**Belt-driven stone grist mill**

**Who it is for**
Farms and village millers who grind their own dry maize and wheat and already own an engine with a flat-belt drive. They want stone-ground meal without carting grain to a large mill.

**Volume and maker**
- 150 mills a year.
- Built by a small works that cuts timber and machines castings. This volume carries no press dies or permanent moulds, and each mill is fitted by hand.

**Drive**
- Flat belts 102 or 127 mm wide, leaving level to either side.
- Up to 5.5 kW at 700 rpm. Speeds from 400 to 800 rpm.
- The mill may be bolted to the floor.

**Grinding**
- At least 60 kg of maize meal an hour at full power.
- Fineness is set with one control while the mill runs, in steps of 0.3 mm or less that the hand can feel, and stays where it is set.
- The stones part by at least 6 mm for starting.
- Dressing may take 8 mm off the stones before anything has to be reset.

**Grain and meal**
- Holds at least 55 litres of grain; filling edge no higher than 1.3 m.
- Feed adjusts from shut to a 20 mm opening, and slows when the engine slows.
- Meal falls into a pail 250 mm high at the side.
- No oil or paint in the grain's path.

**Size and handling**
- Floor space 2.1 x 0.8 m, including when opened; passes an 800 mm door.
- No more than 250 kg.
- Two people open it with hand tools to dress the stones and brush it out: no lift over 40 kg, no push over 300 N.

**Surroundings and safety**
- Unheated shed, meal dust, damp winters.
- Openings to moving parts keep the distances of ISO 13857.

**Design reasoning**

## What the belt and the stones ask

- **Torque:** 5.5 kW at 700 rpm is 75 N·m. I design for 77.
- **Belt pull:** on a 254 mm pulley, 77 / 0.127 = 606 N does the work. Tight and slack sides together pull about 2.5 times that, 1,500 N.
- **Grinding thrust:** I assume 2,000 N, about 0.02 MPa over the grinding ring. It must be measured.
- **Opening:** the stones must be reached without a hoist, and this shapes the whole case.

## Choosing the layout

| Choice | Taken | Alternative | Why it loses |
|---|---|---|---|
| Stones | Upright, on the pulley's shaft | Flat, on an upright spindle | A level belt then needs right-angle gears for 75 N·m, or a quarter twist that must be lined up for each engine |
| Diameter | 406 mm | 305 mm | With the same 200 mm swallow, only 42% of the grinding area |
| | | 508 mm | Stone 39 kg, with iron and band 44 kg: over the lift limit |
| Setting the gap | Slide the shaft | Move the bed stone | Several screws must keep it square; the brief wants one control |
| Case | Timber, about 35 kg | 8 mm cast iron, about 75 kg | Takes the mill to about 260 kg |
| Opening | Slide the bed half back | Lift it off | It weighs about 62 kg |
| | | Hinge it | The shaft reaches 268 mm through it |

From front to back stand the handwheel, pulley, runner stone, bed stone and grain receiver. The hopper stands on the runner half, so it stays put when the bed half moves.

## A shaft that turns and slides

Damp timber moves, so the front and middle bearings sit in one iron yoke, 626 mm long. Timber can shift the yoke, but not one of these bearings against the other. The tail bearing is on the bed half, so its bush has a ball seat and lines itself up.

Plain bronze bushes let the 40 mm shaft slide. Under the belt it slants about 0.08 mm over the 120 mm of the two front bushes, just within its nominal 0.09 mm of play, which the tolerances of shaft and bushes must still be set to keep; a 30 mm shaft would slant 0.24 mm. Bending stress at the pulley's keyseat is 131 N·m / 5,340 mm³ = 25 MPa. Each 12 x 8 x 50 key shears at about 7 MPa.

The runner's thrust goes through a ring in the shaft, a ball thrust bearing, a follow block and an M24 x 3 screw into a housing on the yoke. One lobe of the twelve-lobed handwheel moves the runner 3 / 12 = 0.25 mm. A lock lever on the same thread jams against the housing.

A spring pushes the shaft forward when the screw retreats. Its rate is 26.4 N/mm: 290 N with the stones open, 528 N at work and about 800 N when 10 mm has been dressed away.

## Getting grain in and meal out

Upright stones don't draw grain in by its weight, so a 76 mm feed screw pushes it through the bed stone's 92 mm eye. An eccentric on the shaft shakes the shoe once a turn, so the feed slows with the engine. The stroke is 8 x 85 / 117 = 5.8 mm. A band round the hopper's neck, lifted by a fork and a screwed wheel, sets the flow.

Two sweeps on the runner throw meal into a closed 50 mm square spout that falls at 45 degrees. A bar in its mouth leaves two 20 mm slots.

A 3 x 60 mm steel band guards against a cracked runner. At 800 rpm half a stone pulls 7.5 kN, which is 21 MPa in the band.

## Opening without a hoist

Four tie rods clamp the case halves. With their nuts off, the bed half slides 475 mm back on steel skids in tracks in the sills. It then stands 207 mm past the shaft's end, and the 196 mm feed screw and the runner can be drawn off. Sliding takes 62 x 9.81 x 0.4 = 243 N. The price is sills 1,662 mm long.

The skids' toes reach under the runner half, slotted to pass the rods there, so the bed half's weight lies about 330 mm behind their ends. Tipping it forward by its top edge, 586 mm above the tracks, would take 62 x 9.81 x 330 / 586 = 343 N, more than the 300 N allowed. Pulled back by the same edge, it would tip over its heels at 62 x 9.81 x 280 / 586 = 291 N; it slides at 243 N, but if it sticks it must be pulled lower down. Toes that stop short of the rods would let it tip when pushed home only 300 mm above the tracks. On the point of tipping, each slotted toe bends at about 150 MPa; S235 yields at 235.

The shoe slides on a maple block on the runner half. On the bed half, the block would go back with it and let the shoe drop. The back panel passes 4 mm under the shoe's end.

## Materials and processes at 150 a year

| Pieces | Material | Process | What it asks of the shape |
|---|---|---|---|
| Sills, frames, boards | Pine; plywood back panel | Sawn, routed, drilled | Rounded pocket corners |
| Yoke, caps, housing, receiver | Grey iron | Sand cast, machined | Draft, stock on seats |
| Pulley, drive iron, feed screw, eccentric | Grey iron | Sand cast, turned | A true grip; bore and working faces in line |
| Spout neck, legs, rocker, fork, wheels, lever | Grey iron | Sand cast, drilled | One parting, round edges |
| Shaft, thrust screw, follow block, collar, spring seats | Steel C45 | Turned from bar | Chamfers |
| Bushes, strap | Phosphor bronze | Machined | Oil holes |
| Hopper, shoe | Stainless 304, 2 mm | Laser cut, folded, TIG welded | One thickness, bend radii |
| Meal spout | Stainless 304 | Sawn from square tube | Stock size |
| Skids, nut plates | Steel S235 | Sawn from flat, drilled; skid toes milled | Stock widths |
| Relief spring | Spring steel, 6 mm | Coiled | 74 mm free for 54 fitted |

**Bought:** dressed granite stones, thrust bearings 51106 and 51108, shaft seals, oil cups, keys, retaining rings and fasteners. Mortar and grout seat the stones, so they need no close fits. Drive iron, feed screw and eccentric stay unpainted; the other castings are painted, but masked on fits and wherever grain or meal touches.

## Order of assembly

1. Bolt front timber, planks and yoke to the sills.
2. Lay in the loaded shaft and screw down the caps. The middle seal goes on last, over a keyseat and ring groove covered with tape.
3. Fit thrust bearing, block, housing and screw. They press the shaft back against the spring.
4. Fit the runner frame, then ring, key, runner and feed screw.
5. Slide on the bed half and draw up the tie rods.
6. Slide the receiver on; the shaft places it before its screws are driven.
7. Fit shaking gear, legs, feed control and hopper.

## Check against the brief

- **150 a year, no dies:** met, with sand moulds, sawing, turning and folding.
- **60 kg an hour:** to be tested.
- **5.5 kW at 700 rpm:** met by calculation: tripled for the notch, the keyseat's 25 MPa is 75, and C45 bears about 200 in rotating bending. The sills must be bolted down: friction holds about 875 N against the belt's 1,500.
- **400 to 800 rpm:** at 800, half a stone puts 21 MPa in the band, which yields at 235. At 400, 77 N·m carries only 3.2 kW, which the manual must state. Grinding at both speeds is to be tested.
- **Belts:** met, rim 130 mm wide. The yoke's side lies between the belt's two runs, so the belt must be laced in place.
- **Fineness:** 0.25 mm a lobe, against 0.3. The wheel has no detent; if millers can't feel each lobe pass, it needs one. Holding it under vibration is to be tested, and needs the lever run home.
- **Parting 6 mm:** met, 9.5 mm with new stones and more with worn ones.
- **Dressing 8 mm:** met, 10 mm.
- **55 litres:** met, 66.
- **Filling edge:** met, 1,143 mm.
- **Feed opening:** met, 27.8 mm. Flow against speed is to be tested.
- **Pail 250 mm:** met, lip at 282 mm.
- **Floor and door:** met without the guards, 1,854 x 700 mm with the stones open. Guards may add 246 mm in length and 100 mm in width.
- **250 kg:** estimated at 224 without the guards, to be weighed with them.
- **Opening by two people:** met by calculation, 30 kg lift and 243 N push. Friction is to be tested.
- **No oil or paint in the grain:** masking keeps paint out, and the blackened cut-off band must be left unoiled. At the tail bearing a drain leads spent oil away, and the seal's main lip faces the bearing; the other way round, only its dust lip would resist oil. The middle bearing has the same seal in a groove behind its bush, because the 4 mm gap before the case wouldn't stop oil that creeps along the shaft. Its oil leaves at the bush's front end. Both seals are to be tested.
- **ISO 13857:** met at the meal spout, with 190 mm of tube behind slots that need 120. **Missed** at the belt, the pulley, the bare shaft and its collar, the shaking gear and the receiver's open mouth, which need guards. These must be fixed, and leave the belt a way out to either side; their distances have to be worked out, and the weight limit leaves them 26 kg.
- **Damp shed, meal dust:** to be tested. The outer boards are painted, but the sills and frames are bare pine, and the bare iron and steel round the runner can rust. Before release, the pine needs paint on its outer faces, and the metal a plating fit for food.

Weak spots that stay open:

- Timber still moves under the yoke. How far this tips the runner must be measured; the yoke may need shims.
- Some meal stays behind the runner until the case is opened. The manual must say how often to brush it out.
- The stone band is held by epoxy, not by a shrink fit. Prove the bond at 800 rpm, or shrink the band on.
- The shaker's pivots are plain. If dust wears them fast, they need bushes.
- The gap screw can be run out of its housing, and the feed wheel off its post. The screw needs a stop at its inner end, the post a nut on top.

The model that follows still lacks the guards. No mill may be released without them.

design.py (build123d, millimetres) builds the pieces and their assembly, and ends with product, the parts list, where each made piece names the folder of its shop programs. Its other words: bodies: what moves as one, the first standing still; joins: how the copies of a body hold; joints: a tree, each at 0 in the pose drawn; holds_by: the pair that keeps a setting, or hand, or load; flexible: thin and springy; stops: copies that meet at the end of a range; loops: pins that close a linkage; followers: pushed along until they touch; springs: their two ends; order: each copy with the way it comes from, and how far; show: about six seconds of the product at work; along: threaded on before the wire is fixed; in_place: wound, tied or threaded where it sits; carries: the load of its use; yearly: how many are made in a year; spec: the ratings, loads, sizes and flows of such a product; tolerances: datums, sizes and fits that matter, by piece. Part 1 of 3:

FILE: design.py
"""Belt-driven stone grist mill with 406 mm (16 in) upright stones in a timber case."""
import math
from collections import namedtuple
from math import acos, asin, atan2, cos, degrees, hypot, radians, sin, tan

from build123d import *


# Case. y runs back from its front face; its heights count from the shaft's axis.
AXIS_Z, CASE_W = 365, 660
BOTTOM, LEDGE, RAIL_TOP, TOP = -260, -32, 275, 310
SILL_Z, YOKE_Z, TOP_Z = AXIS_Z + BOTTOM, AXIS_Z + LEDGE, AXIS_Z + TOP
SILL_W, SILL_FRONT = 88, -612
SILL_BACK = 1050  # the bed half slides back on the sills until feed screw and runner can be drawn off the shaft
PLATE_W, PLATE_L, PLATE_T, PLATE_SUNK = 40, 50, 12, 24  # tapped plates, let in so that they can't turn
ANCHOR_YS = (-460, SILL_BACK - 40)  # holes for M12 floor bolts, which take the belt's pull
TIMBER_T, BOARD_T, PLANK_T, STRIP_T, BEVEL = 100, 35, 90, 8, 2
FRAME_T, PANEL_T, PANEL_BOTTOM, PANEL_TOP = 98, 25, BOTTOM + 5, TOP + 4  # the panel slides back under the shoe's end
JOINT_Y = BOARD_T + FRAME_T
PANEL_Y = JOINT_Y + FRAME_T
BACK_Y = PANEL_Y + PANEL_T
SEAMS = (BOTTOM, -157, LEDGE, 115, 186, RAIL_TOP)
CHAMBER_R, STILE_END, STILE_X, DOWEL_X, DOWEL_ZS = 215, 130, 264, 215, (25, 73)
ROD_X, ROD_HOLE, ROD_SET = 272, 14, 61  # upright rods; ROD_SET from the joint of the halves
ROD_YS = (JOINT_Y - ROD_SET, JOINT_Y + ROD_SET)
SKID_W, SKID_T, SKID_TOE, SKID_HEEL, SKID_SCREW = 40, 12, -324, 290, -36  # the bed half's feet, from its rods; the long toe keeps it from tipping forward
TOE_L, TOE_DROP, TOE_SLOT = 266, 2, 16  # the toe is stepped down, so that it passes freely under the runner half, and slotted for the rods there
SKID_RUN, TRACK_W, TRACK_R = 475, SKID_W + 1, 10  # a track in each sill guides its skid, and stops it a feed screw's length past the shaft
TRACK_YS = (ROD_YS[1] + SKID_TOE - 24, ROD_YS[1] + SKID_HEEL + SKID_RUN + TRACK_R)
TIE_LOW, TIE_HIGH = (156, -230), (240, 248)
PIN_LOW, PIN_HIGH = (210, -200), (170, 235)  # pins that bring the bed half back to its place
SCREW_X, SCREW_HS, PILOT = 240, (-80, 50, 157), 5.5
STRIP_SCREW, STAND_SCREW = (315, 292), (24, 257)
SHAFT_HOLE, EYE_D = 42, 92
CHUTE_W, CHUTE_FALL, CHUTE_OFFSET, CHUTE_START, CHUTE_OUT = 50, 45, 228, 72, 40  # a closed spout, tangent to the chamber
CHUTE_END = (CASE_W / 2 + CHUTE_OUT) / cos(radians(CHUTE_FALL)) - CHUTE_OFFSET * tan(radians(CHUTE_FALL))
OUTLET, OUTLET_W, CHUTE_SCREWS = Rot(0, 0, CHUTE_FALL) * Pos(0, CHUTE_OFFSET), CHUTE_W + 1, (-100, -125)
TONGUE = (-76, -34)  # a notch that blunts the wood under the spout
SEALANT_L, GASKET_L, GASKET_T = 46, 64, 1.5  # they close the slot round the spout; the bed half squeezes the gasket to 1
GUARD_D, GUARD_X = 6, 30 - CHUTE_END  # leaves two slots of 20, 190 from the sweeps, where ISO 13857 asks 120
POCKET_R, POCKET_D, POCKET_H, POCKETS = 150, 30, 10, 4  # pockets that key the mortar to the back panel

# Yoke and bearings
STOCK, DRAFT = 2, 1.5
YOKE_W, YOKE_FRONT, YOKE_BACK, YOKE_T = 630, -590, -2, 12
WINDOW_W, WINDOW_FRONT, WINDOW_BACK, RIB_W, RIB_H = 490, -532, -48, 15, 30
YOKE_YS, YOKE_INNER_X, BOSS_D, BOSS_H = (-555, -28), 106, 38, 40
SIFTER_PAD = (-283, -245)
BARREL_D, CAP_BOLT_X, EAR_D, EAR_H = 86, 50, 36, 26
FRONT_BEARING, MIDDLE_BEARING = (-628, -528, -434), (-78, -28, -4)  # front end, bolts, rear end
OIL_YS, CUP_Y, CUP_ANGLES = (-585, -515), -56, (0, 56)
CUP_THREAD, CUP_HEX, CUP_HEX_T, CUP_SPOT_D, CUP_SPOT_H = 10, 13, 6, 18, 2  # the cup's hexagon tightens on a spot face
WELL_FRONT, WELL_BACK, WELL_W, WELL_H, WELL_TOP = -603, -482, 16, 8, BARREL_D / 2 + 3  # the front cap's oil well, packed with felt
BUSH_D, BUSH_L, BUSH_YS = 50, 60, (-576, -516, -84)
BUSH_OIL, BUSH_PIN, OIL_GROOVE = BUSH_YS[2] + BUSH_L - CUP_Y, 12, 4  # oil groove and dowel, from the bush's rear end

# Shaft and what it carries
BORE, SHAFT_D, SHOULDER_Y, SHAFT_END, SPIGOT_D, SPIGOT_L = 40, 39.94, -590, 401, 30.01, 5
KEY_W, KEY_H, KEY_L, KEY_SEAT, KEYWAY_TO, KEY_YS = 12, 8, 50, 15, 23.3, (-345, 80)  # DIN 6885
PULLEY_Y, PULLEY_D, PULLEY_W, CROWN, RIM_T, SPOKES = -365, 254, 130, 1, 8, 5
HUB_D, HUB_FRONT, HUB_BACK, HUB_SCREW = 74, 35, -90, -78
STONE_D, STONE_T, STONE_GAP, HARPS, SWALLOW_R, SWALLOW_H = 406, 76, 0.5, 8, 100, 4
WEAR = 10  # the shaft follows the stones so far as they are dressed away, with nothing reset
RUNNER_Y = JOINT_Y - STONE_GAP - STONE_T  # its back
TYRE_T, TYRE_W, SWEEP = 3, 60, 6
IRON_D, IRON_T, IRON_SQUARE, IRON_L, IRON_PLINTH, PLINTH_R, IRON_BORE = 150, 10, 70, 54, 80, 16, SHAFT_D + 0.03
RING_D, RING_T, RING_ROOM, RING_SUNK = 37.5, 1.75, 58, 3  # DIN 471 ring that takes the grinding thrust from the drive iron
RING_Y = RUNNER_Y - IRON_T + RING_SUNK - RING_T
AUGER_D, AUGER_ROOT, AUGER_HUB, AUGER_L, AUGER_LEAD, FLIGHT = 76, 56, 50, 196, 32, 6
AUGER_Y, AUGER_SCREW = RUNNER_Y + IRON_L, 36
COLLAR_D, COLLAR_T, COLLAR_LIP, SPRING_D, SPRING_WIRE, SPRING_L, SPRING_FREE = 80, 16, 3, 56, 6, 54, 74
SEAT_D, SEAT_LIP, SEAT_ON_BUSH, SEAT_ON_RACE, SEAT_RIM = 68, 3.5, 3, 5.5, 7.5  # the spring's seats, from the spring's end
SHROUD_BORE, SHROUD_L = SEAT_D + 1, 18  # the collar's shroud covers the relief bearing and overlaps the seat by 7
Race = namedtuple("Race", "bore outer high ball count")
END_RACE, RELIEF_RACE = Race(30, 47, 11, 6.35, 17), Race(40, 60, 13, 7.14, 19)  # 51106 and 51108
SPRING_Y = BUSH_YS[2] - SEAT_ON_BUSH - SPRING_L
RELIEF_Y = SPRING_Y - SEAT_ON_RACE
COLLAR_Y = RELIEF_Y - RELIEF_RACE.high
THROW, SHEAVE_D, SHEAVE_L, CHEEK_D, CHEEK_T, CLIP_D, CLIP_T = 4, 60, 32, 76, 18, 57, 2
STRAP_D, STRAP_T, STRAP_BOSS_W, STRAP_BOSS_H, STRAP_PLAY = 82, 24, 26, 62, 0.1
ECCENTRIC_Y = COLLAR_Y - COLLAR_T - SHEAVE_L - CHEEK_T
CLIP_Z = CHEEK_T + STRAP_T + 2 * STRAP_PLAY
CONROD_Y = ECCENTRIC_Y + CHEEK_T + STRAP_PLAY + STRAP_T / 2
BELT_W, BELT_T, BELT_Y = 127, 5, -260
BELT_LAPS = ((0, 0, PULLEY_D / 2), (290, 295, -275), (285, -45, 36.8), (100, -300, 60), (-175, -219, 62), (-190, -85, -62))
RECEIVER_R, RECEIVER_MOUTH, RECEIVER_H, RECEIVER_DEPTH, RECEIVER_WALL = 48, 68, 300, 70, 8
RECEIVER_SCREWS, RECEIVER_LUG_H, RECEIVER_L = ((72, -10), (88, 235)), 20, 140
TAIL_D, TAIL_NECK, TAIL_L, TAIL_Z, SEAL_Z, SEAL_T, DRAIN_Z = 55, 53, 34, 116, 76, 7, 92  # the tail bearing, from the back panel
TAIL_GROOVE_D, TAIL_GROOVE_W, TAIL_RING_T, TAIL_PLAY = 58, 2.15, 2, 0.5  # a DIN 472 ring at each end of the bush, which has play to tilt
TAIL_RING_AT = TAIL_L / 2 + TAIL_PLAY + TAIL_RING_T  # the rings' outer faces, from the bush's middle
TAIL_GROOVE_ZS = (TAIL_Z - TAIL_RING_AT, TAIL_Z + TAIL_RING_AT - TAIL_GROOVE_W)
SEAL_D, SEAL_SEAT, LEAD_IN = 52, 9, 30  # DIN 3760; the tail seal passes holes and grooves untouched, and meets lead-ins on its seat and on the shaft
LEAD_H = (TAIL_D - SEAL_D) / 2
LEAD_L = LEAD_H / tan(radians(LEAD_IN))
SEAL_GROOVE_Y, SEAL_GROOVE_W = -13, SEAL_T + 0.2  # the middle of a groove in yoke and cap, for the seal behind the middle bush

# Gap adjuster
PITCH, THREAD_D, OPENING, BLOCK_L = 3, 24, 9, 45
BLOCK_Y = SHOULDER_Y - END_RACE.high
SCREW_Y = BLOCK_Y - BLOCK_L
HOUSING_Y, HOUSING_L, NOSE_D, LUG_D, LUG_L, LUG_DROP = FRONT_BEARING[0], 62, 44, 26, 42, 16
HOUSING_DEPTH = HOUSING_Y - SCREW_Y + OPENING
THREAD_L, STEM_D, STEM_L, PIN_Z = 104, 14, 45, 11
LEVER_D, LEVER_T, LEVER_L, LEVER_GAP, LEVER_DROP = 40, 24, 82, 22.5, 15  # it jams on the right, pressed down
WHEEL_D, WHEEL_T, WHEEL_LOBES = 106, 18, 12

# Hopper and feed. They count from the hopper's axis on the top of the case.
HOPPER_Y, HOPPER_HALF, HOPPER_TOP, HOPPER_KNEE, SLOPE, HOPPER_RIM = ROD_YS[0], 318, 468, 382, 38, 25
SHEET_T, BEND_R, SEAM_GAP = 2, 2, 0.02
HOPPER_MOUTH, SPOUT_SCREW = 58, 72
SPOUT_HALF, SPOUT_WALL, NECK_D, NECK_BORE, NECK_END = 86, 7, 92, 76, 75
PAD_AT, PAD_PITCH, PAD_T = 172, 56, 10
LEG_X, LEG_T, FOOT_T, FOOT_SCREW = 182, 22, 10, 218
PIVOT_D, PIVOT_L, STAND_T = 12, 50, 12
ROCKER = (-144, 155)
BALL_D, HEAD_D, HEAD_L = 50, 34, 88
SOCKET_D, SOCKET_MOUTH, SOCKET_L, BALL_Y = 16, 20, 34, CONROD_Y + 6  # the ball stays in it from OPENING to WEAR
STUD_L, STUD_NECK, STUD_HEX, STUD_HEX_T, STUD_THREAD, STUD_TIP = 32, 10, 17, 5, 18, 5
ROCKER_ARM, ROCKER_TAIL = ROCKER[0] + HOPPER_Y - BALL_Y, (28, -85)
CONROD_D, CONROD_L, CONROD_ENDS = 16, 292, (18, 45)
SHOE_R, SHOE_Z, SHOE_H, SHOE_LEVEL, SHOE_END, SHOE_TAPER = 95, 25, 72, 63, 223, 10
SHOE_FALL, REST_Y, REST_L, REST_W, REST_SCREW = 6, 112, 120, 30, 40  # the shoe slides on a wear block on the runner half, and stays there when the bed half goes back
REST_H = SHOE_Z
CLEVIS_W, CLEVIS_H, CLEVIS_L, CLEVIS_HOLE = 20, 22, 32, 8.3
FORK_Z, FORK_TILT, FORK_L, FORK_HALF, FORK_T, FORK_EYE, FORK_BALL = 141, 8, 183, 70, 26, -91, -135
BAND_D, BAND_BORE, BAND_H, FLANGE_D, BAND_GAP, BAND_LIFT, PIN_D = 103, 95, 96, 114, 4, 23.8, 8
BAND_Z = SHOE_Z + SHEET_T + BAND_GAP
FLANGE_Z = FORK_Z - FORK_L * sin(radians(FORK_TILT)) + PIN_D / 2 - BAND_Z  # its underside lies on the fork's pins
FOOT_H, FOOT_FLATS, POST_D, POST_PLAIN, POST_L, POST_END = 60, 46, 16, 60, 175, 18
FEED_D, FEED_T, FEED_LOBES, FEED_HUB_D, FEED_HUB_L, FEED_PITCH = 60, 12, 6, 26, 32, 1.75

UP, DOWN, FORE, AFT, LEFT, RIGHT = (0, 0, 1), (0, 0, -1), (0, -1, 0), (0, 1, 0), (-1, 0, 0), (1, 0, 0)
ON, UNDER = (Align.CENTER, Align.CENTER, Align.MIN), (Align.CENTER, Align.CENTER, Align.MAX)
SIDES = (-1, 1)
COARSE = {6: 1, 8: 1.25, 10: 1.5, 12: 1.75, 16: 2, 24: 3}
Drill = namedtuple("Drill", "at along d depth thread sink ream pitch", defaults=(0, 0, False, 0))


def tapped(at, along, size, length, pitch=0):
    """A tapped hole, drilled three pitches deeper than its thread."""
    pitch = pitch or COARSE[size]
    return Drill(at, along, size, length + 3 * pitch, length, pitch=pitch)


def drill_size(hole):
    """The stock drill that makes a hole, or goes before its tap or reamer."""
    d = hole.d - (0.3 if hole.ream else hole.pitch)
    return round(d, 1) if d <= 13 else round(2 * d) / 2


def aimed(point, way):
    return Plane(point, z_dir=way).location


def turned(*outline):
    """A solid of revolution about z, from (radius, z) corners."""
    with BuildPart() as body:
        with BuildSketch(Plane.XZ):
            with BuildLine():
                Polyline(*outline, close=True)
            make_face()
        revolve(axis=Axis.Z)
    return body.part


def tube(outer, inner, length):
    return turned((inner / 2, 0), (outer / 2, 0), (outer / 2, length), (inner / 2, length))


def drilled(blank, holes):
    with BuildPart() as piece:
        add(blank)
        for hole in holes:
            r, core, full = hole.d / 2, drill_size(hole) / 2, hole.depth - 0.05 if hole.ream else hole.thread
            mouth = [(hole.sink / 2, -2), (hole.sink / 2, 0), (r, hole.sink / 2 - r)] if hole.sink else [(r, -2)]
            step = [(r, full), (core, full)] if full else []
            with Locations(aimed(hole.at, hole.along)):
                add(turned((0, -2), *mouth, *step, (core, hole.depth), (0, hole.depth + 0.6 * core)), mode=Mode.SUBTRACT)
    return piece.part


def both_sides(*points):
    return [(s * x, y) for x, y in points for s in SIDES]


def hopper_z(half):
    """Height of the hopper's outside where it is twice `half` wide."""
    return HOPPER_KNEE - (HOPPER_HALF - half) * tan(radians(SLOPE))


def on_slope(half, up=0, out=0):
    """A place on the hopper's front slope, moved up along it and out of it; z points out."""
    normal = (0, -sin(radians(SLOPE)), -cos(radians(SLOPE)))
    return Plane((0, -half, hopper_z(half)), RIGHT, normal).location * Pos(0, up, out)


def slope_yz(*where):
    return tuple(on_slope(*where).position)[1:]


def slope_hole(place, d, depth, **more):
    return Drill(tuple(place.position), tuple(-Plane(place).z_dir), d, depth, **more)


def wheel_seat(tilt):
    """Height at which the feed wheel's hub meets the fork."""
    return FORK_Z + FORK_T / 2 / cos(radians(tilt)) + (ROD_X + FEED_HUB_D / 2 - LEG_X) * tan(radians(tilt))


# ---- Timber ----

def timber(x, y, z, holes):
    with BuildPart() as piece:
        with Locations((x[0], y[0], z[0])):
            Box(x[1] - x[0], y[1] - y[0], z[1] - z[0], align=Align.MIN)
    return drilled(piece.part, holes)


def board(low, high, thick, holes):
    """A board across the case, face up, with its long front edges bevelled."""
    with BuildPart() as piece:
        with Locations((0, (low + high) / 2)):
            Box(CASE_W, high - low, thick, align=ON)
        chamfer(piece.edges().filter_by(Axis.X).group_by(Axis.Z)[-1], BEVEL)
    return drilled(piece.part, holes)


def face_holes(points, thick, d):
    return [Drill((x, y, thick), DOWN, d, thick) for x, y in both_sides(*points)]


def edge_holes(low, high, z):
    """Rod holes, drilled from both edges of a timber."""
    return [Drill((s * ROD_X, y, z), way, ROD_HOLE, (high - low) / 2 + 1) for s in SIDES for y, way in ((high, FORE), (low, AFT))]


def yoke_pilots(z):
    return [Drill((s * YOKE_INNER_X, LEDGE, z), FORE, 7, 66) for s in SIDES]


ACROSS = (-CASE_W / 2, CASE_W / 2)
LEDGE_SET = BOARD_T - YOKE_YS[1]
SILL_ROD_YS = (*YOKE_YS, ROD_YS[0])  # the bed half's rods end in its skids
SILL_HOLES = [Drill((0, y, SILL_Z), DOWN, ROD_HOLE, SILL_Z) for y in SILL_ROD_YS + ANCHOR_YS]
TIMBER_HOLES = edge_holes(BOTTOM, LEDGE, TIMBER_T / 2) + yoke_pilots(TIMBER_T / 2)
BOARDS = [  # from the bottom up: thickness and holes
    (PLANK_T, face_holes([TIE_LOW], PLANK_T, ROD_HOLE) + edge_holes(*SEAMS[:2], LEDGE_SET)),
    (PLANK_T, face_holes([(SCREW_X, SCREW_HS[0])], PLANK_T, 9) + edge_holes(*SEAMS[1:3], LEDGE_SET) + yoke_pilots(LEDGE_SET)),
    (BOARD_T, face_holes([(SCREW_X, SCREW_HS[1])], BOARD_T, 9)),
    (BOARD_T, face_holes([(SCREW_X, SCREW_HS[2])], BOARD_T, 9)),
    (BOARD_T, face_holes([TIE_HIGH], BOARD_T, ROD_HOLE) + face_holes([STAND_SCREW], BOARD_T, PILOT)),
]
STRIP_HOLES = [Drill((x, y, STRIP_T), DOWN, 5.5, STRIP_T, sink=10) for x, y in both_sides(STRIP_SCREW)]
FRONT_TOP_HOLES = (face_holes([(ROD_X, ROD_YS[0])], TOP - RAIL_TOP, ROD_HOLE) + face_holes([(FOOT_SCREW, HOPPER_Y)], TOP - RAIL_TOP, PILOT)
                   + [Drill((x, STRIP_T, h - RAIL_TOP), AFT, 3.2, 26) for x, h in both_sides(STRIP_SCREW)]
                   + [Drill((s * REST_SCREW, REST_Y, TOP - RAIL_TOP), DOWN, 2.6, 20) for s in SIDES])
REAR_TOP_HOLES = face_holes([(ROD_X, ROD_YS[1])], TOP - RAIL_TOP, ROD_HOLE)
PANEL_HOLES = (face_holes([TIE_LOW, TIE_HIGH], PANEL_T, ROD_HOLE) + face_holes([(SCREW_X, h) for h in SCREW_HS], PANEL_T, 9)
               + face_holes(RECEIVER_SCREWS, PANEL_T, PILOT))
DOWELS = [(half, s, end, z) for half in SIDES for s in SIDES for end in SIDES for z in DOWEL_ZS
          if (half, s, end, z) != (-1, -1, 1, DOWEL_ZS[0])]  # the outlet takes the place of one


def dowel_holes(half, into, sides=SIDES, ends=SIDES):
    """Of the runner half (-1) or the bed half (1), into a stile (-1) or a rail (1)."""
    return [Drill((s * DOWEL_X, end * STILE_END, z), (0, into * end, 0), 12, 31) for h, s, end, z in DOWELS if h == half and s in sides and end in ends]


def pin_holes(point):
    return [Drill((x, y, 0), UP, 12.1, 31) for x, y in both_sides(point)]


RAIL_HOLES = (face_holes([TIE_HIGH], FRAME_T, ROD_HOLE) + edge_holes(STILE_END, RAIL_TOP, ROD_SET) + pin_holes(PIN_HIGH)
              + [Drill((s * SCREW_X, SCREW_HS[2], FRAME_T), DOWN, PILOT, 58) for s in SIDES])
OUTLET_RAIL_HOLES, TOP_RAIL_HOLES = (RAIL_HOLES + dowel_holes(half, 1, ends=[1]) for half in SIDES)
BOTTOM_RAIL_HOLES = (face_holes([TIE_LOW], FRAME_T, ROD_HOLE) + edge_holes(BOTTOM, -STILE_END, ROD_SET) + pin_holes(PIN_LOW)
                     + dowel_holes(1, 1, ends=[-1]) + [Drill((s * ROD_X, BOTTOM, ROD_SET + SKID_SCREW), AFT, 3.6, 42) for s in SIDES])
STILE_HOLES = ([Drill((-SCREW_X, h, z), way, PILOT, FRAME_T / 2 + 1) for h in SCREW_HS[:2] for z, way in ((FRAME_T, DOWN), (0, UP))]
               + dowel_holes(1, -1, sides=[-1]))
OUTLET_STILE_HOLES = ([Drill((-SCREW_X, h, FRAME_T), DOWN, PILOT, 43) for h in SCREW_HS[:2]] + dowel_holes(-1, -1, sides=[-1])
                      + [Drill(tuple((OUTLET * Pos(x, 0, OUTLET_W)).position), UP, 2.8, 18) for x in CHUTE_SCREWS])
REST_HOLES = [Drill((s * REST_SCREW, 0, REST_H), DOWN, 4.5, REST_H, sink=12) for s in SIDES]
PLATE_HOLES = [tapped((0, 0, PLATE_T), DOWN, 12, PLATE_T + 4)]
PLATE_POCKET = (PLATE_W + 1, PLATE_L + 22)
SILL_POCKETS = [Pos(0, y) for y in SILL_ROD_YS]
SKID_HOLES = [tapped((0, 0, SKID_T), DOWN, 12, SKID_T + 4), Drill((0, SKID_SCREW, 0), UP, 6.6, SKID_T, sink=13)]
MORTAR_KEYS = PolarLocations(POCKET_R, POCKETS, 45).local_locations

def make_sill():
    """With pockets for the nut plates below, and the skid's track on top."""
    with BuildPart() as sill:
        add(timber((-SILL_W / 2, SILL_W / 2), (SILL_FRONT, SILL_BACK), (0, SILL_Z), SILL_HOLES))
        with BuildSketch(*SILL_POCKETS):
            RectangleRounded(*PLATE_POCKET, 10)
        extrude(amount=PLATE_SUNK, mode=Mode.SUBTRACT)
        with BuildSketch(Pos(0, sum(TRACK_YS) / 2, SILL_Z)):
            RectangleRounded(TRACK_W, TRACK_YS[1] - TRACK_YS[0], TRACK_R)
        extrude(amount=-SKID_T, mode=Mode.SUBTRACT)
    return sill.part

def make_skid():
    """It keeps the bed half upright when that is drawn back; its ends are bevelled so that they don't dig in."""
    with BuildPart() as skid:
        add(timber((-SKID_W / 2, SKID_W / 2), (SKID_TOE, SKID_HEEL), (0, SKID_T), SKID_HOLES))
        chamfer(skid.edges().filter_by(Axis.X).group_by(Axis.Z)[0], BEVEL)
        with Locations((0, SKID_TOE + TOE_L / 2, SKID_T)):
            Box(SKID_W, TOE_L, TOE_DROP, align=UNDER, mode=Mode.SUBTRACT)
        with Locations((0, ROD_YS[0] - ROD_YS[1])):  # the slot ends round the case rod
            Cylinder(TOE_SLOT / 2, SKID_T, align=ON, mode=Mode.SUBTRACT)
            Box(TOE_SLOT, TOE_L, SKID_T, align=(Align.CENTER, Align.MAX, Align.MIN), mode=Mode.SUBTRACT)
    return skid.part


def make_nut_plate():
    return timber((-PLATE_W / 2, PLATE_W / 2), (-PLATE_L / 2, PLATE_L / 2), (0, PLATE_T), PLATE_HOLES)


def make_front_timber():
    return board(BOTTOM, LEDGE, TIMBER_T, TIMBER_HOLES)


def make_board(row):
    with BuildPart() as piece:
        add(board(*SEAMS[row:row + 2], *BOARDS[row]))
        if SEAMS[row] < 0 < SEAMS[row + 1]:
            Cylinder(SHAFT_HOLE / 2, BOARD_T, align=ON, mode=Mode.SUBTRACT)
    return piece.part


def make_edge_strip():
    return timber(ACROSS, (RAIL_TOP, TOP), (0, STRIP_T), STRIP_HOLES)


def make_front_top_board():
    return timber(ACROSS, (STRIP_T, JOINT_Y), (0, TOP - RAIL_TOP), FRONT_TOP_HOLES)


def make_rear_top_board():
    return timber(ACROSS, (JOINT_Y, PANEL_Y), (0, TOP - RAIL_TOP), REAR_TOP_HOLES)


def make_shoe_rest():
    return timber((-REST_L / 2, REST_L / 2), (-REST_W / 2, REST_W / 2), (0, REST_H), REST_HOLES)


def make_back_panel():
    with BuildPart() as panel:
        add(timber(ACROSS, (PANEL_BOTTOM, PANEL_TOP), (0, PANEL_T), PANEL_HOLES))
        Cylinder(EYE_D / 2, PANEL_T, align=ON, mode=Mode.SUBTRACT)
        with Locations((0, 0, PANEL_T)), Locations(MORTAR_KEYS):
            Cylinder(POCKET_D / 2, POCKET_H, align=UNDER, mode=Mode.SUBTRACT)
    return panel.part


def frame_timber(x, y, holes, outlet=False):
    """One of the four timbers that close round the stone chamber."""
    with BuildPart() as piece:
        add(timber(x, y, (0, FRAME_T), holes))
        Cylinder(CHAMBER_R, FRAME_T, align=ON, mode=Mode.SUBTRACT)
        if outlet:
            with BuildSketch(OUTLET):
                SlotCenterPoint((-CHUTE_END / 2, 0), (0, 0), OUTLET_W)
                SlotCenterPoint((TONGUE[0], -OUTLET_W / 2), TONGUE, 20)
            extrude(amount=OUTLET_W, mode=Mode.SUBTRACT)
    return piece.part


def make_top_rail():
    return frame_timber(ACROSS, (STILE_END, RAIL_TOP), TOP_RAIL_HOLES)


def make_outlet_rail():
    return frame_timber(ACROSS, (STILE_END, RAIL_TOP), OUTLET_RAIL_HOLES, outlet=True)


def make_bottom_rail():  # one for both halves; only the bed half's has skids screwed under it
    return frame_timber(ACROSS, (BOTTOM, -STILE_END), BOTTOM_RAIL_HOLES)


STILE_IN = 176  # leaves a blunt tip where the chamber runs out


def make_stile():
    return frame_timber((-STILE_X, -STILE_IN), (-STILE_END, STILE_END), STILE_HOLES)


def make_outlet_stile():
    return frame_timber((-STILE_X, -STILE_IN), (-STILE_END, STILE_END), OUTLET_STILE_HOLES, outlet=True)


CHUTE_R = 2 * SHEET_T
CHUTE_HOLES = [Drill((x, 0, s * CHUTE_W / 2), (0, 0, -s), d, 2 * SHEET_T) for s, screw_d in zip(SIDES, (10, 4.6))  # 10: for the screwdriver
               for x, d in ((GUARD_X, GUARD_D + 0.1), *((x, screw_d) for x in CHUTE_SCREWS))]


def make_meal_chute():
    """Square tube, its mouth cut plumb."""
    with BuildPart() as chute:
        with BuildSketch(Plane.YZ.offset(-CHUTE_START)):
            RectangleRounded(CHUTE_W, CHUTE_W, CHUTE_R)
            RectangleRounded(CHUTE_W - 2 * SHEET_T, CHUTE_W - 2 * SHEET_T, CHUTE_R - SHEET_T, mode=Mode.SUBTRACT)
        extrude(amount=-CHUTE_END)
        split(bisect_by=Plane((-CHUTE_END, 0, 0), z_dir=Vector(RIGHT).rotate(Axis.Z, -CHUTE_FALL)))
    return drilled(chute.part, CHUTE_HOLES)


def make_chute_sealant():
    """It fills the gap and both corners along one side of the tube."""
    with BuildPart() as sealant:
        with BuildSketch(Plane.YZ.offset(-CHUTE_START)):
            with Locations((OUTLET_W / 2, 0)):
                Rectangle(CHUTE_R + (OUTLET_W - CHUTE_W) / 2, CHUTE_W, align=(Align.MAX, Align.CENTER))
            RectangleRounded(CHUTE_W, CHUTE_W, CHUTE_R, mode=Mode.SUBTRACT)
        extrude(amount=-SEALANT_L)
    return sealant.part


def make_chute_gasket():
    """Closed-cell foam of food grade, stuck over tube and sealant; it covers the screwdriver holes too."""
    return timber((-GASKET_L, 0), (-OUTLET_W / 2, OUTLET_W / 2), (0, GASKET_T), [])


def make_guard_bar():
    return turned((0, 0), (GUARD_D / 2, 0), (GUARD_D / 2, CHUTE_W), (0, CHUTE_W))


# ---- Yoke and bearings ----

SEAT_Z = -LEDGE
BEARINGS = (FRONT_BEARING, MIDDLE_BEARING)
YOKE_BOSSES = [(x, y) for y in YOKE_YS for x, y in both_sides((ROD_X, y), (YOKE_INNER_X, y))]
BUSH_PINS = [(0, y + BUSH_L - BUSH_PIN, 0) for y in BUSH_YS]
YOKE_HOLES = ([Drill((x, y, BOSS_H), DOWN, ROD_HOLE if abs(x) == ROD_X else 11, BOSS_H) for x, y in YOKE_BOSSES]
              + [Drill((*SIFTER_PAD, RIB_H + 2), DOWN, 10, RIB_H + 2)] + [Drill(at, UP, 5, 9, ream=True) for at in BUSH_PINS]
              + [tapped((s * CAP_BOLT_X, HOUSING_Y, SEAT_Z - LUG_DROP), AFT, 10, 22) for s in SIDES]
              + [tapped((s * CAP_BOLT_X, b[1], SEAT_Z), DOWN, 12, SEAT_Z + 5) for s in SIDES for b in BEARINGS])


def block(width, front, back, height, corner=4, edge=0):
    """A drafted pad that stands on the parting."""
    with BuildPart() as pad:
        with BuildSketch():
            with Locations((0, (front + back) / 2)):
                RectangleRounded(width, back - front, corner)
        extrude(amount=height, taper=DRAFT)
        if edge:
            fillet(pad.edges().group_by(Axis.Z)[-1], edge)
    return pad.part


def boss(d, height, edge=3):
    with BuildPart() as pad:
        Cone(d / 2, d / 2 - height * tan(radians(DRAFT)), height, align=ON)
        fillet(pad.edges().group_by(Axis.Z)[-1], edge)
    return pad.part


def yoke_casting():
    with BuildPart() as yoke:
        add(block(YOKE_W, YOKE_FRONT, YOKE_BACK, YOKE_T, 16, 5))
        add(block(WINDOW_W + 2 * RIB_W, WINDOW_FRONT - RIB_W, WINDOW_BACK + RIB_W, RIB_H, 22, 5))
        fillet(yoke.faces().filter_by(Plane.XY).sort_by(Axis.Z)[1].inner_wires()[0].edges(), 6)
        with Locations((0, 0, RIB_H)):
            add(mirror(block(WINDOW_W + 2, WINDOW_FRONT - 1, WINDOW_BACK + 1, RIB_H, 12), Plane.XY, mode=Mode.PRIVATE), mode=Mode.SUBTRACT)
        with Locations(YOKE_BOSSES):
            add(boss(BOSS_D, BOSS_H))
        fillet(yoke.edges(Select.NEW).filter_by_position(Axis.Z, 1, BOSS_H), 3)
        with Locations(SIFTER_PAD):
            add(boss(54, RIB_H + 2))
        add(block(2 * CAP_BOLT_X + LUG_D + 4, HOUSING_Y - STOCK, YOKE_FRONT - 6, SEAT_Z + STOCK, 8))
        for front, bolts, back in BEARINGS:
            add(block(BARREL_D, front, back, SEAT_Z + STOCK))
            add(block(2 * CAP_BOLT_X + EAR_D, bolts - EAR_D / 2, bolts + EAR_D / 2, SEAT_Z + STOCK, EAR_D / 2 - 1))
        with Locations((0, 0, SEAT_Z + STOCK)):
            Cylinder(BUSH_D / 2 - STOCK, 3 * -HOUSING_Y, rotation=(90, 0, 0), mode=Mode.SUBTRACT)
    return yoke.part


def make_yoke():
    with BuildPart() as yoke:
        add(yoke_casting())
        split(bisect_by=Plane.XZ.offset(-HOUSING_Y), keep=Keep.BOTTOM)
        with Locations((0, 0, SEAT_Z)):
            Box(2 * CAP_BOLT_X + EAR_D + 4, 3 * -HOUSING_Y, 2 * STOCK, align=ON, mode=Mode.SUBTRACT)
            Cylinder(BUSH_D / 2, 3 * -HOUSING_Y, rotation=(90, 0, 0), mode=Mode.SUBTRACT)
        with Locations((0, SEAL_GROOVE_Y, SEAT_Z)):
            Cylinder(SEAL_D / 2, SEAL_GROOVE_W, rotation=(90, 0, 0), mode=Mode.SUBTRACT)
    return drilled(yoke.part, YOKE_HOLES)


CAP_HOLES = [Drill((s * CAP_BOLT_X, 0, EAR_H), DOWN, 13.5, EAR_H) for s in SIDES]
FRONT_CAP_HOLES = CAP_HOLES + [Drill((0, y + BUSH_L - BUSH_OIL - FRONT_BEARING[1], WELL_TOP - WELL_H), DOWN, 5, 15) for y in BUSH_YS[:2]]
WELL_Y = (WELL_FRONT + WELL_BACK) / 2
WELL = Pos(0, WELL_Y - FRONT_BEARING[1], WELL_TOP - WELL_H)
CUP_SEATS = [Pos(0, CUP_Y - MIDDLE_BEARING[1]) * Rot(0, a, 0) * Pos(0, 0, BARREL_D / 2 - CUP_SPOT_H) for a in CUP_ANGLES]
MIDDLE_CAP_HOLES = CAP_HOLES + [slope_hole(seat, 10, 20, thread=CUP_THREAD + 3, pitch=1) for seat in CUP_SEATS]


def cap_casting(bearing):
    front, back = bearing[0] - bearing[1] + 1, bearing[2] - bearing[1]
    with BuildPart() as cap:
        Cylinder(BARREL_D / 2, 2 * (back - front), rotation=(90, 0, 0))
        add(block(2 * BARREL_D, front, back, BARREL_D), mode=Mode.INTERSECT)
        add(block(2 * CAP_BOLT_X + EAR_D, -EAR_D / 2, EAR_D / 2, EAR_H, EAR_D / 2 - 1, 4))
        fillet(cap.edges(Select.NEW), 4)
        if bearing == FRONT_BEARING:  # the oil well
            add(block(28, WELL_FRONT - bearing[1] - 6, WELL_BACK - bearing[1] + 6, WELL_TOP, 13, 3))
            fillet(cap.edges(Select.NEW), 2)
    return cap.part


def well_room():
    with BuildPart() as room:
        with BuildSketch():
            SlotOverall(WELL_BACK - WELL_FRONT, WELL_W, rotation=90)
        extrude(amount=WELL_H)
    return room.part


def make_cap(bearing, holes):
    """It is bolted hard down on the yoke."""
    with BuildPart() as cap:
        add(cap_casting(bearing))
        Cylinder(BUSH_D / 2, 400, rotation=(90, 0, 0), mode=Mode.SUBTRACT)
        if bearing == FRONT_BEARING:
            with Locations(WELL):
                add(well_room(), mode=Mode.SUBTRACT)
        else:
            with Locations(CUP_SEATS):
                Cylinder(CUP_SPOT_D / 2, EAR_H, align=ON, mode=Mode.SUBTRACT)
            with Locations((0, SEAL_GROOVE_Y - bearing[1])):
                Cylinder(SEAL_D / 2, SEAL_GROOVE_W, rotation=(90, 0, 0), mode=Mode.SUBTRACT)
    return drilled(cap.part, holes)


WICK_HOLES = [Drill((0, y - WELL_Y, WELL_H), DOWN, 6, WELL_H) for y in OIL_YS]  # for the oil can's spout


def make_oil_wick():
    return drilled(well_room(), WICK_HOLES)


BUSH_HOLES = ([slope_hole(Rot(0, 0, -a) * aimed((0, BUSH_D / 2, BUSH_OIL), AFT), 5, 7) for a in CUP_ANGLES]
              + [Drill((0, -BUSH_D / 2, BUSH_PIN), AFT, 5.2, 7)])
BUSH_OUTER, BUSH_BORE = BUSH_D + 0.03, BORE + 0.06  # the cap nips it by 0.03


def make_bush():
    with BuildPart() as bush:
        add(tube(BUSH_OUTER, BUSH_BORE, BUSH_L))
        with Locations((0, 0, BUSH_OIL)):
            Cylinder(BORE / 2 + 1, OIL_GROOVE, mode=Mode.SUBTRACT)
    return drilled(bush.part, BUSH_HOLES)


TAIL_R = TAIL_D / 2 - 0.03
TAIL_HOLES = [Drill((0, TAIL_D / 2, 0), FORE, 11, 10), Drill((TAIL_D / 2, 0, 0), LEFT, 7, 4.2)]  # for the oil; for the tail screw


def make_tail_bush():
    """Its ball lines it up with the shaft; two rings hold it lengthwise, and the tail screw's dog point keeps it from turning."""
    with BuildPart() as bush:
        Sphere(TAIL_R)
        Cylinder(TAIL_NECK / 2, 2 * TAIL_D)
        Box(TAIL_D, TAIL_D, TAIL_L, mode=Mode.INTERSECT)
        Cylinder(BUSH_BORE / 2, TAIL_L, mode=Mode.SUBTRACT)
    return drilled(bush.part, TAIL_HOLES)


RECEIVER_BOSS = 76
RECEIVER_HOLES = ([Drill((x, y, RECEIVER_LUG_H), DOWN, 9, RECEIVER_LUG_H) for x, y in both_sides(*RECEIVER_SCREWS)]
                  + [tapped((0, RECEIVER_BOSS / 2, TAIL_Z), FORE, 10, 14, 1),
                     Drill((0, -RECEIVER_BOSS / 2, DRAIN_Z), AFT, 6, 14),  # spent oil drains off outside the seal
                     tapped((RECEIVER_BOSS / 2, 0, TAIL_Z), LEFT, 8, 14)])


def trough(grow, height, depth):
    """The receiver's shape: round about the feed screw, widening up to the shoe."""
    r, mouth = RECEIVER_R + grow, RECEIVER_MOUTH + grow
    with BuildPart() as body:
        with BuildSketch():
            with BuildLine():
                Polyline((r, 0), (mouth, height), (-mouth, height), (-r, 0))
                ThreePointArc((-r, 0), (0, -r), (r, 0))
            make_face()
        extrude(amount=depth, dir=UP, taper=DRAFT)
        fillet(body.edges().group_by(Axis.Z)[-1], 4 + grow)
    return body.part


def receiver_casting():
    with BuildPart() as receiver:
        add(trough(RECEIVER_WALL, RECEIVER_H, RECEIVER_DEPTH + RECEIVER_WALL))
        add(boss(RECEIVER_BOSS + 4, RECEIVER_L + STOCK))
        fillet(receiver.faces().filter_by(Plane.XY).sort_by(Axis.Z)[1].inner_wires()[0].edges(), 3)
        for x, y in RECEIVER_SCREWS:
            add(block(2 * x + 30, y - 15, y + 15, RECEIVER_LUG_H, 14, 2))
        add(trough(0, RECEIVER_H + 30, RECEIVER_DEPTH), mode=Mode.SUBTRACT)
    return receiver.part


def make_receiver():
    with BuildPart() as receiver:
        add(receiver_casting())
        split(bisect_by=Plane.XY.offset(RECEIVER_L), keep=Keep.BOTTOM)
        Cylinder(SHAFT_HOLE / 2, RECEIVER_L, align=ON, mode=Mode.SUBTRACT)
        with Locations((0, 0, SEAL_Z)):
            add(turned((0, 0), (SEAL_D / 2, 0), (SEAL_D / 2, SEAL_SEAT), (TAIL_D / 2, SEAL_SEAT + LEAD_L), (TAIL_D / 2, RECEIVER_L), (0, RECEIVER_L)), mode=Mode.SUBTRACT)
        with Locations([(0, 0, z) for z in TAIL_GROOVE_ZS]):  # DIN 472 grooves
            Cylinder(TAIL_GROOVE_D / 2, TAIL_GROOVE_W, align=ON, mode=Mode.SUBTRACT)
    return drilled(receiver.part, RECEIVER_HOLES)


# ---- Shaft and what it carries ----

SHAFT_L, RING_W = SHAFT_END - SHOULDER_Y, RING_T + 0.1


def make_shaft():
    with BuildPart() as shaft:
        add(turned((0, -SPIGOT_L), (SPIGOT_D / 2, -SPIGOT_L), (SPIGOT_D / 2, 0), (SHAFT_D / 2, 0),
                   (SHAFT_D / 2, SHAFT_L - LEAD_L), (SHAFT_D / 2 - LEAD_H, SHAFT_L), (0, SHAFT_L)))
        chamfer(shaft.edges().group_by(Axis.Z)[0], 1)
        with BuildSketch(Plane.YZ.offset(KEY_SEAT)):
            with Locations([(0, y - SHOULDER_Y) for y in KEY_YS]):
                SlotOverall(KEY_L, KEY_W, rotation=90)
        extrude(amount=KEY_H, mode=Mode.SUBTRACT)
        with Locations((0, 0, RING_Y - SHOULDER_Y)):  # DIN 471 groove
            add(tube(BORE, RING_D, RING_W), mode=Mode.SUBTRACT)
    return shaft.part


def keyed_bore(d):
    with BuildPart() as cutter:
        Cylinder(d / 2, 400)
        Box(KEYWAY_TO, KEY_W, 400, align=(Align.MIN, Align.CENTER, Align.CENTER))
    return cutter.part

PULLEY_HOLES = [tapped((0, HUB_D / 2, HUB_SCREW), FORE, 12, 23)]


def pulley_casting():
    r, half, hub = PULLEY_D / 2, PULLEY_W / 2 + STOCK, HUB_D / 2
    with BuildPart() as spoke:
        for reach, wide, thick in ((hub - 12, 24, 10), (62, 17, 9), (98, 14, 8), (r - 5, 22, 8)):
            with BuildSketch(Plane.XZ.offset(-reach)):
                Ellipse(wide, thick)
        loft()
    with BuildPart() as pulley:
        add(turned((r + 3.5, 0), (r + 1.5, half), (r - RIM_T, half), (r - RIM_T - 2, 0), (r - RIM_T, -half), (r + 1.5, -half)))
        add(turned((0, HUB_FRONT), (hub + 1, HUB_FRONT), (hub + 2, 0), (hub - 0.5, HUB_BACK - STOCK), (0, HUB_BACK - STOCK)))
        with PolarLocations(0, SPOKES):
            add(spoke.part)
        fillet(pulley.edges(Select.NEW), 3)
    return pulley.part


def make_pulley():
    r, half = PULLEY_D / 2, PULLEY_W / 2
    with BuildPart() as pulley:
        add(pulley_casting())
        with BuildSketch(Plane.XZ):
            with BuildLine():
                ThreePointArc((r - CROWN, -half), (r, 0), (r - CROWN, half))
                Polyline((r - CROWN, half), (0, half), (0, HUB_BACK), (HUB_D, HUB_BACK), (HUB_D, -half), (r - CROWN, -half))
            make_face()
        revolve(axis=Axis.Z, mode=Mode.INTERSECT)
        add(keyed_bore(BORE), mode=Mode.SUBTRACT)
    return drilled(pulley.part, PULLEY_HOLES)


def drive_iron_casting():
    with BuildPart() as iron:
        with Locations((0, 0, -IRON_T)):
            add(boss(IRON_D, IRON_T + STOCK, 0.5))
            add(block(IRON_SQUARE + 2, -IRON_SQUARE / 2 - 1, IRON_SQUARE / 2 + 1, IRON_T + IRON_L + STOCK, 12))
        fillet(iron.edges(Select.NEW).group_by(Axis.Z)[-1], 3)
    return iron.part

def faced_iron():
    """The stone's seat is cut in one holding with the bore."""
    with BuildPart() as iron:
        add(drive_iron_casting())
        split(bisect_by=Plane.XY.offset(IRON_L), keep=Keep.BOTTOM)
        with BuildSketch():
            Circle(IRON_D)
            RectangleRounded(IRON_PLINTH, IRON_PLINTH, PLINTH_R, mode=Mode.SUBTRACT)
        extrude(amount=STOCK, mode=Mode.SUBTRACT)
    return iron.part


def make_drive_iron():
    with BuildPart() as iron:
        add(faced_iron())
        with Locations((0, 0, -IRON_T)):
            Cylinder(RING_ROOM / 2, RING_SUNK, align=ON, mode=Mode.SUBTRACT)
        add(keyed_bore(IRON_BORE), mode=Mode.SUBTRACT)
    return iron.part


def stone(eye_from):
    """A dressed stone, face up, to run clockwise: its furrows trail toward the rim, steep wall first, and grow shallower."""
    r = STONE_D / 2
    with BuildPart() as harp:
        for offset, start in ((-44, 12), (-88, 85)):
            for reach, wide, deep in ((start, 26, 6), (r + 5, 20, 2.5)):
                with BuildSketch(Plane.YZ.offset(reach)):
                    Polygon((offset, STONE_T + 1), (offset, STONE_T - deep), (offset + wide, STONE_T + 1), align=None)
            loft()
    with BuildPart() as disc:
        Cylinder(r, STONE_T, align=ON)
        with Locations((0, 0, eye_from)):
            Cylinder(EYE_D / 2, STONE_T, align=ON, mode=Mode.SUBTRACT)
        with Locations((0, 0, STONE_T)):  # the swallow, which takes in whole grain
            Cone(EYE_D / 2 - 1, SWALLOW_R, SWALLOW_H, align=UNDER, mode=Mode.SUBTRACT)
        with PolarLocations(0, HARPS):
            add(harp.part, mode=Mode.SUBTRACT)
    return disc.part


def stone_socket():
    half = IRON_PLINTH / 2 + 2
    return block(2 * half, -half, half, IRON_L, PLINTH_R + 2)


def make_runner_stone():
    return stone(IRON_L) - stone_socket()


def make_grout():
    return stone_socket() - faced_iron()


def make_mortar():
    r, proud = STONE_D / 2, WEAR + 2  # the bed stone stands proud of it, so that band and sweeps can follow the wear
    with BuildPart() as mortar:
        add(turned((r, proud), (CHAMBER_R, proud), (CHAMBER_R, FRAME_T), (EYE_D / 2, FRAME_T), (EYE_D / 2, STONE_T), (r, STONE_T)))
        with Locations((0, 0, FRAME_T)), Locations(MORTAR_KEYS):
            Cylinder(POCKET_D / 2, POCKET_H, align=ON)
    return mortar.part


TYRE_R = STONE_D / 2 + 0.1


def make_stone_band():
    return tube(2 * (TYRE_R + TYRE_T), 2 * TYRE_R, TYRE_W)


def make_sweep():
    return timber((0, SWEEP), (-SWEEP / 2, SWEEP / 2), (-IRON_T, STONE_T), [])


AUGER_HOLES = [tapped((0, AUGER_ROOT / 2, AUGER_SCREW), FORE, 8, 12)]
TRIM_D, TRIM_H, TRIM_R = 16, 4, AUGER_ROOT / 2 + 8.1
FLIGHT_TRIMS = ((AUGER_HUB, -158, -122), (AUGER_L - TRIM_H, -58, -22))  # height and angles of the cuts that take off the flight's thin ends


def make_feed_screw():
    """Left-handed, so that it carries the grain toward the runner."""
    deep = (AUGER_D - AUGER_ROOT) / 2 + 1
    with BuildPart() as groove:
        with BuildSketch(Plane.XZ):
            with Locations((AUGER_ROOT / 2, 0)):
                Rectangle(deep, AUGER_LEAD - FLIGHT, align=Align.MIN)
        sweep(path=Edge.make_helix(AUGER_LEAD, AUGER_LEAD, AUGER_ROOT / 2, lefthand=True), is_frenet=True)
    with BuildPart() as screw:
        with Locations((0, 0, AUGER_HUB)):
            Cylinder(AUGER_D / 2, AUGER_L - AUGER_HUB, align=ON)
        for z in range(AUGER_HUB - AUGER_LEAD - FLIGHT * 2, AUGER_L, AUGER_LEAD):
            with Locations((0, 0, z)):
                add(groove.part, mode=Mode.SUBTRACT)
        for z, start, end in FLIGHT_TRIMS:
            with BuildSketch(Plane.XY.offset(z)):
                SlotArc(Edge.make_circle(TRIM_R, start_angle=start, end_angle=end), TRIM_D)
            extrude(amount=TRIM_H, mode=Mode.SUBTRACT)
        Cylinder(AUGER_ROOT / 2 - 0.02, AUGER_HUB, align=ON)
        Cylinder(BORE / 2, AUGER_L, align=ON, mode=Mode.SUBTRACT)
    return drilled(screw.part, AUGER_HOLES)


COLLAR_HOLES = [tapped((0, COLLAR_D / 2, COLLAR_T / 2), FORE, 8, 23), tapped((0, COLLAR_D / 2, -7), FORE, 6, 8)]  # set screw; grease nipple, over the balls
COLLAR_BORES = [(SHROUD_BORE / 2, -SHROUD_L), (SHROUD_BORE / 2, -COLLAR_LIP), (RELIEF_RACE.outer / 2 - 0.02, -COLLAR_LIP),
                (RELIEF_RACE.outer / 2 - 0.02, 0), (BORE / 2, 0), (BORE / 2, COLLAR_T)]
SEAT_SPRING_SIDE = [(SPRING_D / 2 + 0.5, -SEAT_LIP), (SPRING_D / 2 + 0.5, 0), (BORE / 2 + 1, 0)]
SEAT_BACK_SIDE = [(RELIEF_RACE.outer / 2 + 0.2, SEAT_RIM), (RELIEF_RACE.outer / 2 + 0.2, SEAT_ON_RACE), (BUSH_D / 2 + 0.1, SEAT_ON_RACE),
                  (BUSH_D / 2 + 0.1, SEAT_ON_BUSH), (BORE / 2 + 1, SEAT_ON_BUSH)]


def make_spring_collar():
    """It carries the 51108's shaft washer, keeps grease in the bearing and flour out, and sets the spring's load."""
    return drilled(turned(*COLLAR_BORES, (COLLAR_D / 2, COLLAR_T), (COLLAR_D / 2, -SHROUD_L)), COLLAR_HOLES)


def make_spring_seat():
    """It keeps the spring off the shaft; its back fits the middle bush's end or the 51108's housing washer."""
    return turned((SEAT_D / 2, -SEAT_LIP), (SEAT_D / 2, SEAT_RIM), *SEAT_BACK_SIDE, *SEAT_SPRING_SIDE[::-1])


def make_relief_spring():
    return tube(SPRING_D, SPRING_D - 2 * SPRING_WIRE, SPRING_L)


ECCENTRIC_HOLES = [tapped((0, -CHEEK_D / 2, CHEEK_T / 2), AFT, 10, 27)]
CLIP_W = CLIP_T + 0.15


def make_eccentric():
    with BuildPart() as eccentric:
        Cylinder(CHEEK_D / 2, CHEEK_T, align=ON)
        Cylinder(SHEAVE_D / 2 - 0.03, CHEEK_T + SHEAVE_L, align=ON)
        with Locations((0, 0, CLIP_Z)):  # DIN 471 groove
            add(tube(SHEAVE_D, CLIP_D, CLIP_W), mode=Mode.SUBTRACT)
        with Locations((0, THROW)):
            Cylinder(BORE / 2, CHEEK_T + SHEAVE_L, align=ON, mode=Mode.SUBTRACT)
    return drilled(eccentric.part, ECCENTRIC_HOLES)


STRAP_BORE = SHEAVE_D + 0.02
STRAP_HOLES = [tapped((0, STRAP_BOSS_H, STRAP_T / 2), FORE, 12, CONROD_ENDS[0] + 3),
               slope_hole(Rot(0, 0, 45) * aimed((0, STRAP_D / 2, STRAP_T / 2), AFT), 4, 13)]


def make_strap():
    with BuildPart() as strap:
        with BuildSketch() as outline:
            Circle(STRAP_D / 2)
            Rectangle(STRAP_BOSS_W, STRAP_BOSS_H, align=(Align.CENTER, Align.MIN))
            fillet(outline.vertices().filter_by_position(Axis.Y, 1, STRAP_D / 2), 10)
            Circle(STRAP_BORE / 2, mode=Mode.SUBTRACT)
        extrude(amount=STRAP_T)
    return drilled(strap.part, STRAP_HOLES)


# ---- Gap adjuster ----

HOUSING_BOLTS = both_sides((CAP_BOLT_X, -LUG_DROP))
HOUSING_HOLES = [Drill((x, y, LUG_L), DOWN, 11, LUG_L) for x, y in HOUSING_BOLTS] + [tapped((0, 0, HOUSING_L), DOWN, THREAD_D, HOUSING_L - HOUSING_DEPTH + 6)]


def housing_casting():
    r = BARREL_D / 2
    with BuildPart() as housing:
        with BuildSketch(Plane.XZ):
            with BuildLine():
                side = Line((r + 1, -STOCK), (r, 24))
                dome = TangentArc(side @ 1, (NOSE_D / 2 + 1, 48), tangent=side % 1)
                Polyline(dome @ 1, (NOSE_D / 2, HOUSING_L + STOCK), (0, HOUSING_L + STOCK), (0, -STOCK), side @ 0)
            make_face()
        revolve(axis=Axis.Z)
        with Locations((0, -LUG_DROP, -STOCK)):
            add(block(2 * CAP_BOLT_X + LUG_D, -LUG_D / 2, LUG_D / 2, LUG_L + STOCK, 8, 2))
        fillet(housing.edges(Select.NEW).filter_by_position(Axis.Z, 0, HOUSING_L), 3)
    return housing.part


def make_thrust_housing():
    with BuildPart() as housing:
        add(housing_casting())
        Box(200, 200, HOUSING_L, align=ON, mode=Mode.INTERSECT)
        Cylinder(BUSH_D / 2, HOUSING_DEPTH, align=ON, mode=Mode.SUBTRACT)
    return drilled(housing.part, HOUSING_HOLES)


BLOCK_R = BUSH_D / 2 - 0.1
BLOCK_OUTLINE = [(0, -3), (15.99, -3), (15.99, 0), (BLOCK_R, 0), (BLOCK_R, BLOCK_L - 1), (BLOCK_R - 1, BLOCK_L), (0, BLOCK_L)]
SCREW_OUTLINE = [(0, 0), (THREAD_D / 2 - 2, 0), (THREAD_D / 2, 2), (THREAD_D / 2, THREAD_L), (STEM_D / 2 - 0.01, THREAD_L),
                 (STEM_D / 2 - 0.01, THREAD_L + STEM_L - 1), (STEM_D / 2 - 1, THREAD_L + STEM_L), (0, THREAD_L + STEM_L)]
SCREW_HOLES = [Drill((STEM_D / 2, 0, THREAD_L + PIN_Z), LEFT, 5, STEM_D)]


def make_follow_block():
    return turned(*BLOCK_OUTLINE)


def make_thrust_screw():
    return drilled(turned(*SCREW_OUTLINE), SCREW_HOLES)


LEVER_HOLES = [tapped((0, 0, LEVER_T / 2), DOWN, THREAD_D, LEVER_T + 6)]


def lever_casting():
    with BuildPart() as lever:
        add(boss(LEVER_D + 1, LEVER_T / 2 + STOCK, 1))
        add(boss(LEVER_D + 1, LEVER_T / 2), rotation=(180, 0, 0))
        with Locations(aimed((0, 0, 0), LEFT)):
            Cone(9, 5, LEVER_L, align=ON)
        fillet(lever.edges(Select.NEW), 3)
        with Locations((-LEVER_L, 0, 0)):
            Sphere(6)
    return lever.part


def make_lock_lever():
    return drilled(split(lever_casting(), Plane.XY.offset(LEVER_T / 2), Keep.BOTTOM), LEVER_HOLES)


def lobed(d, thick, lobes, lobe_r):
    with BuildPart() as wheel:
        with BuildSketch() as outline:
            Circle(d / 2 - lobe_r * 0.7)
            with PolarLocations(d / 2 - lobe_r, lobes):
                Circle(lobe_r)
            fillet([v for v in outline.vertices() if abs(hypot(v.X, v.Y) - d / 2 + lobe_r * 0.7) < 0.01], 3)
        extrude(amount=thick / 2, taper=5)
        fillet(wheel.edges().group_by(Axis.Z)[-1], 3)
        mirror(about=Plane.XY)
    return wheel.part


WHEEL_HUB = STEM_L - WHEEL_T / 2
WHEEL_HOLES = [Drill((0, 0, WHEEL_T / 2), DOWN, STEM_D, STEM_L + 2, ream=True), Drill((16, 0, PIN_Z - WHEEL_HUB), LEFT, 5, 32)]
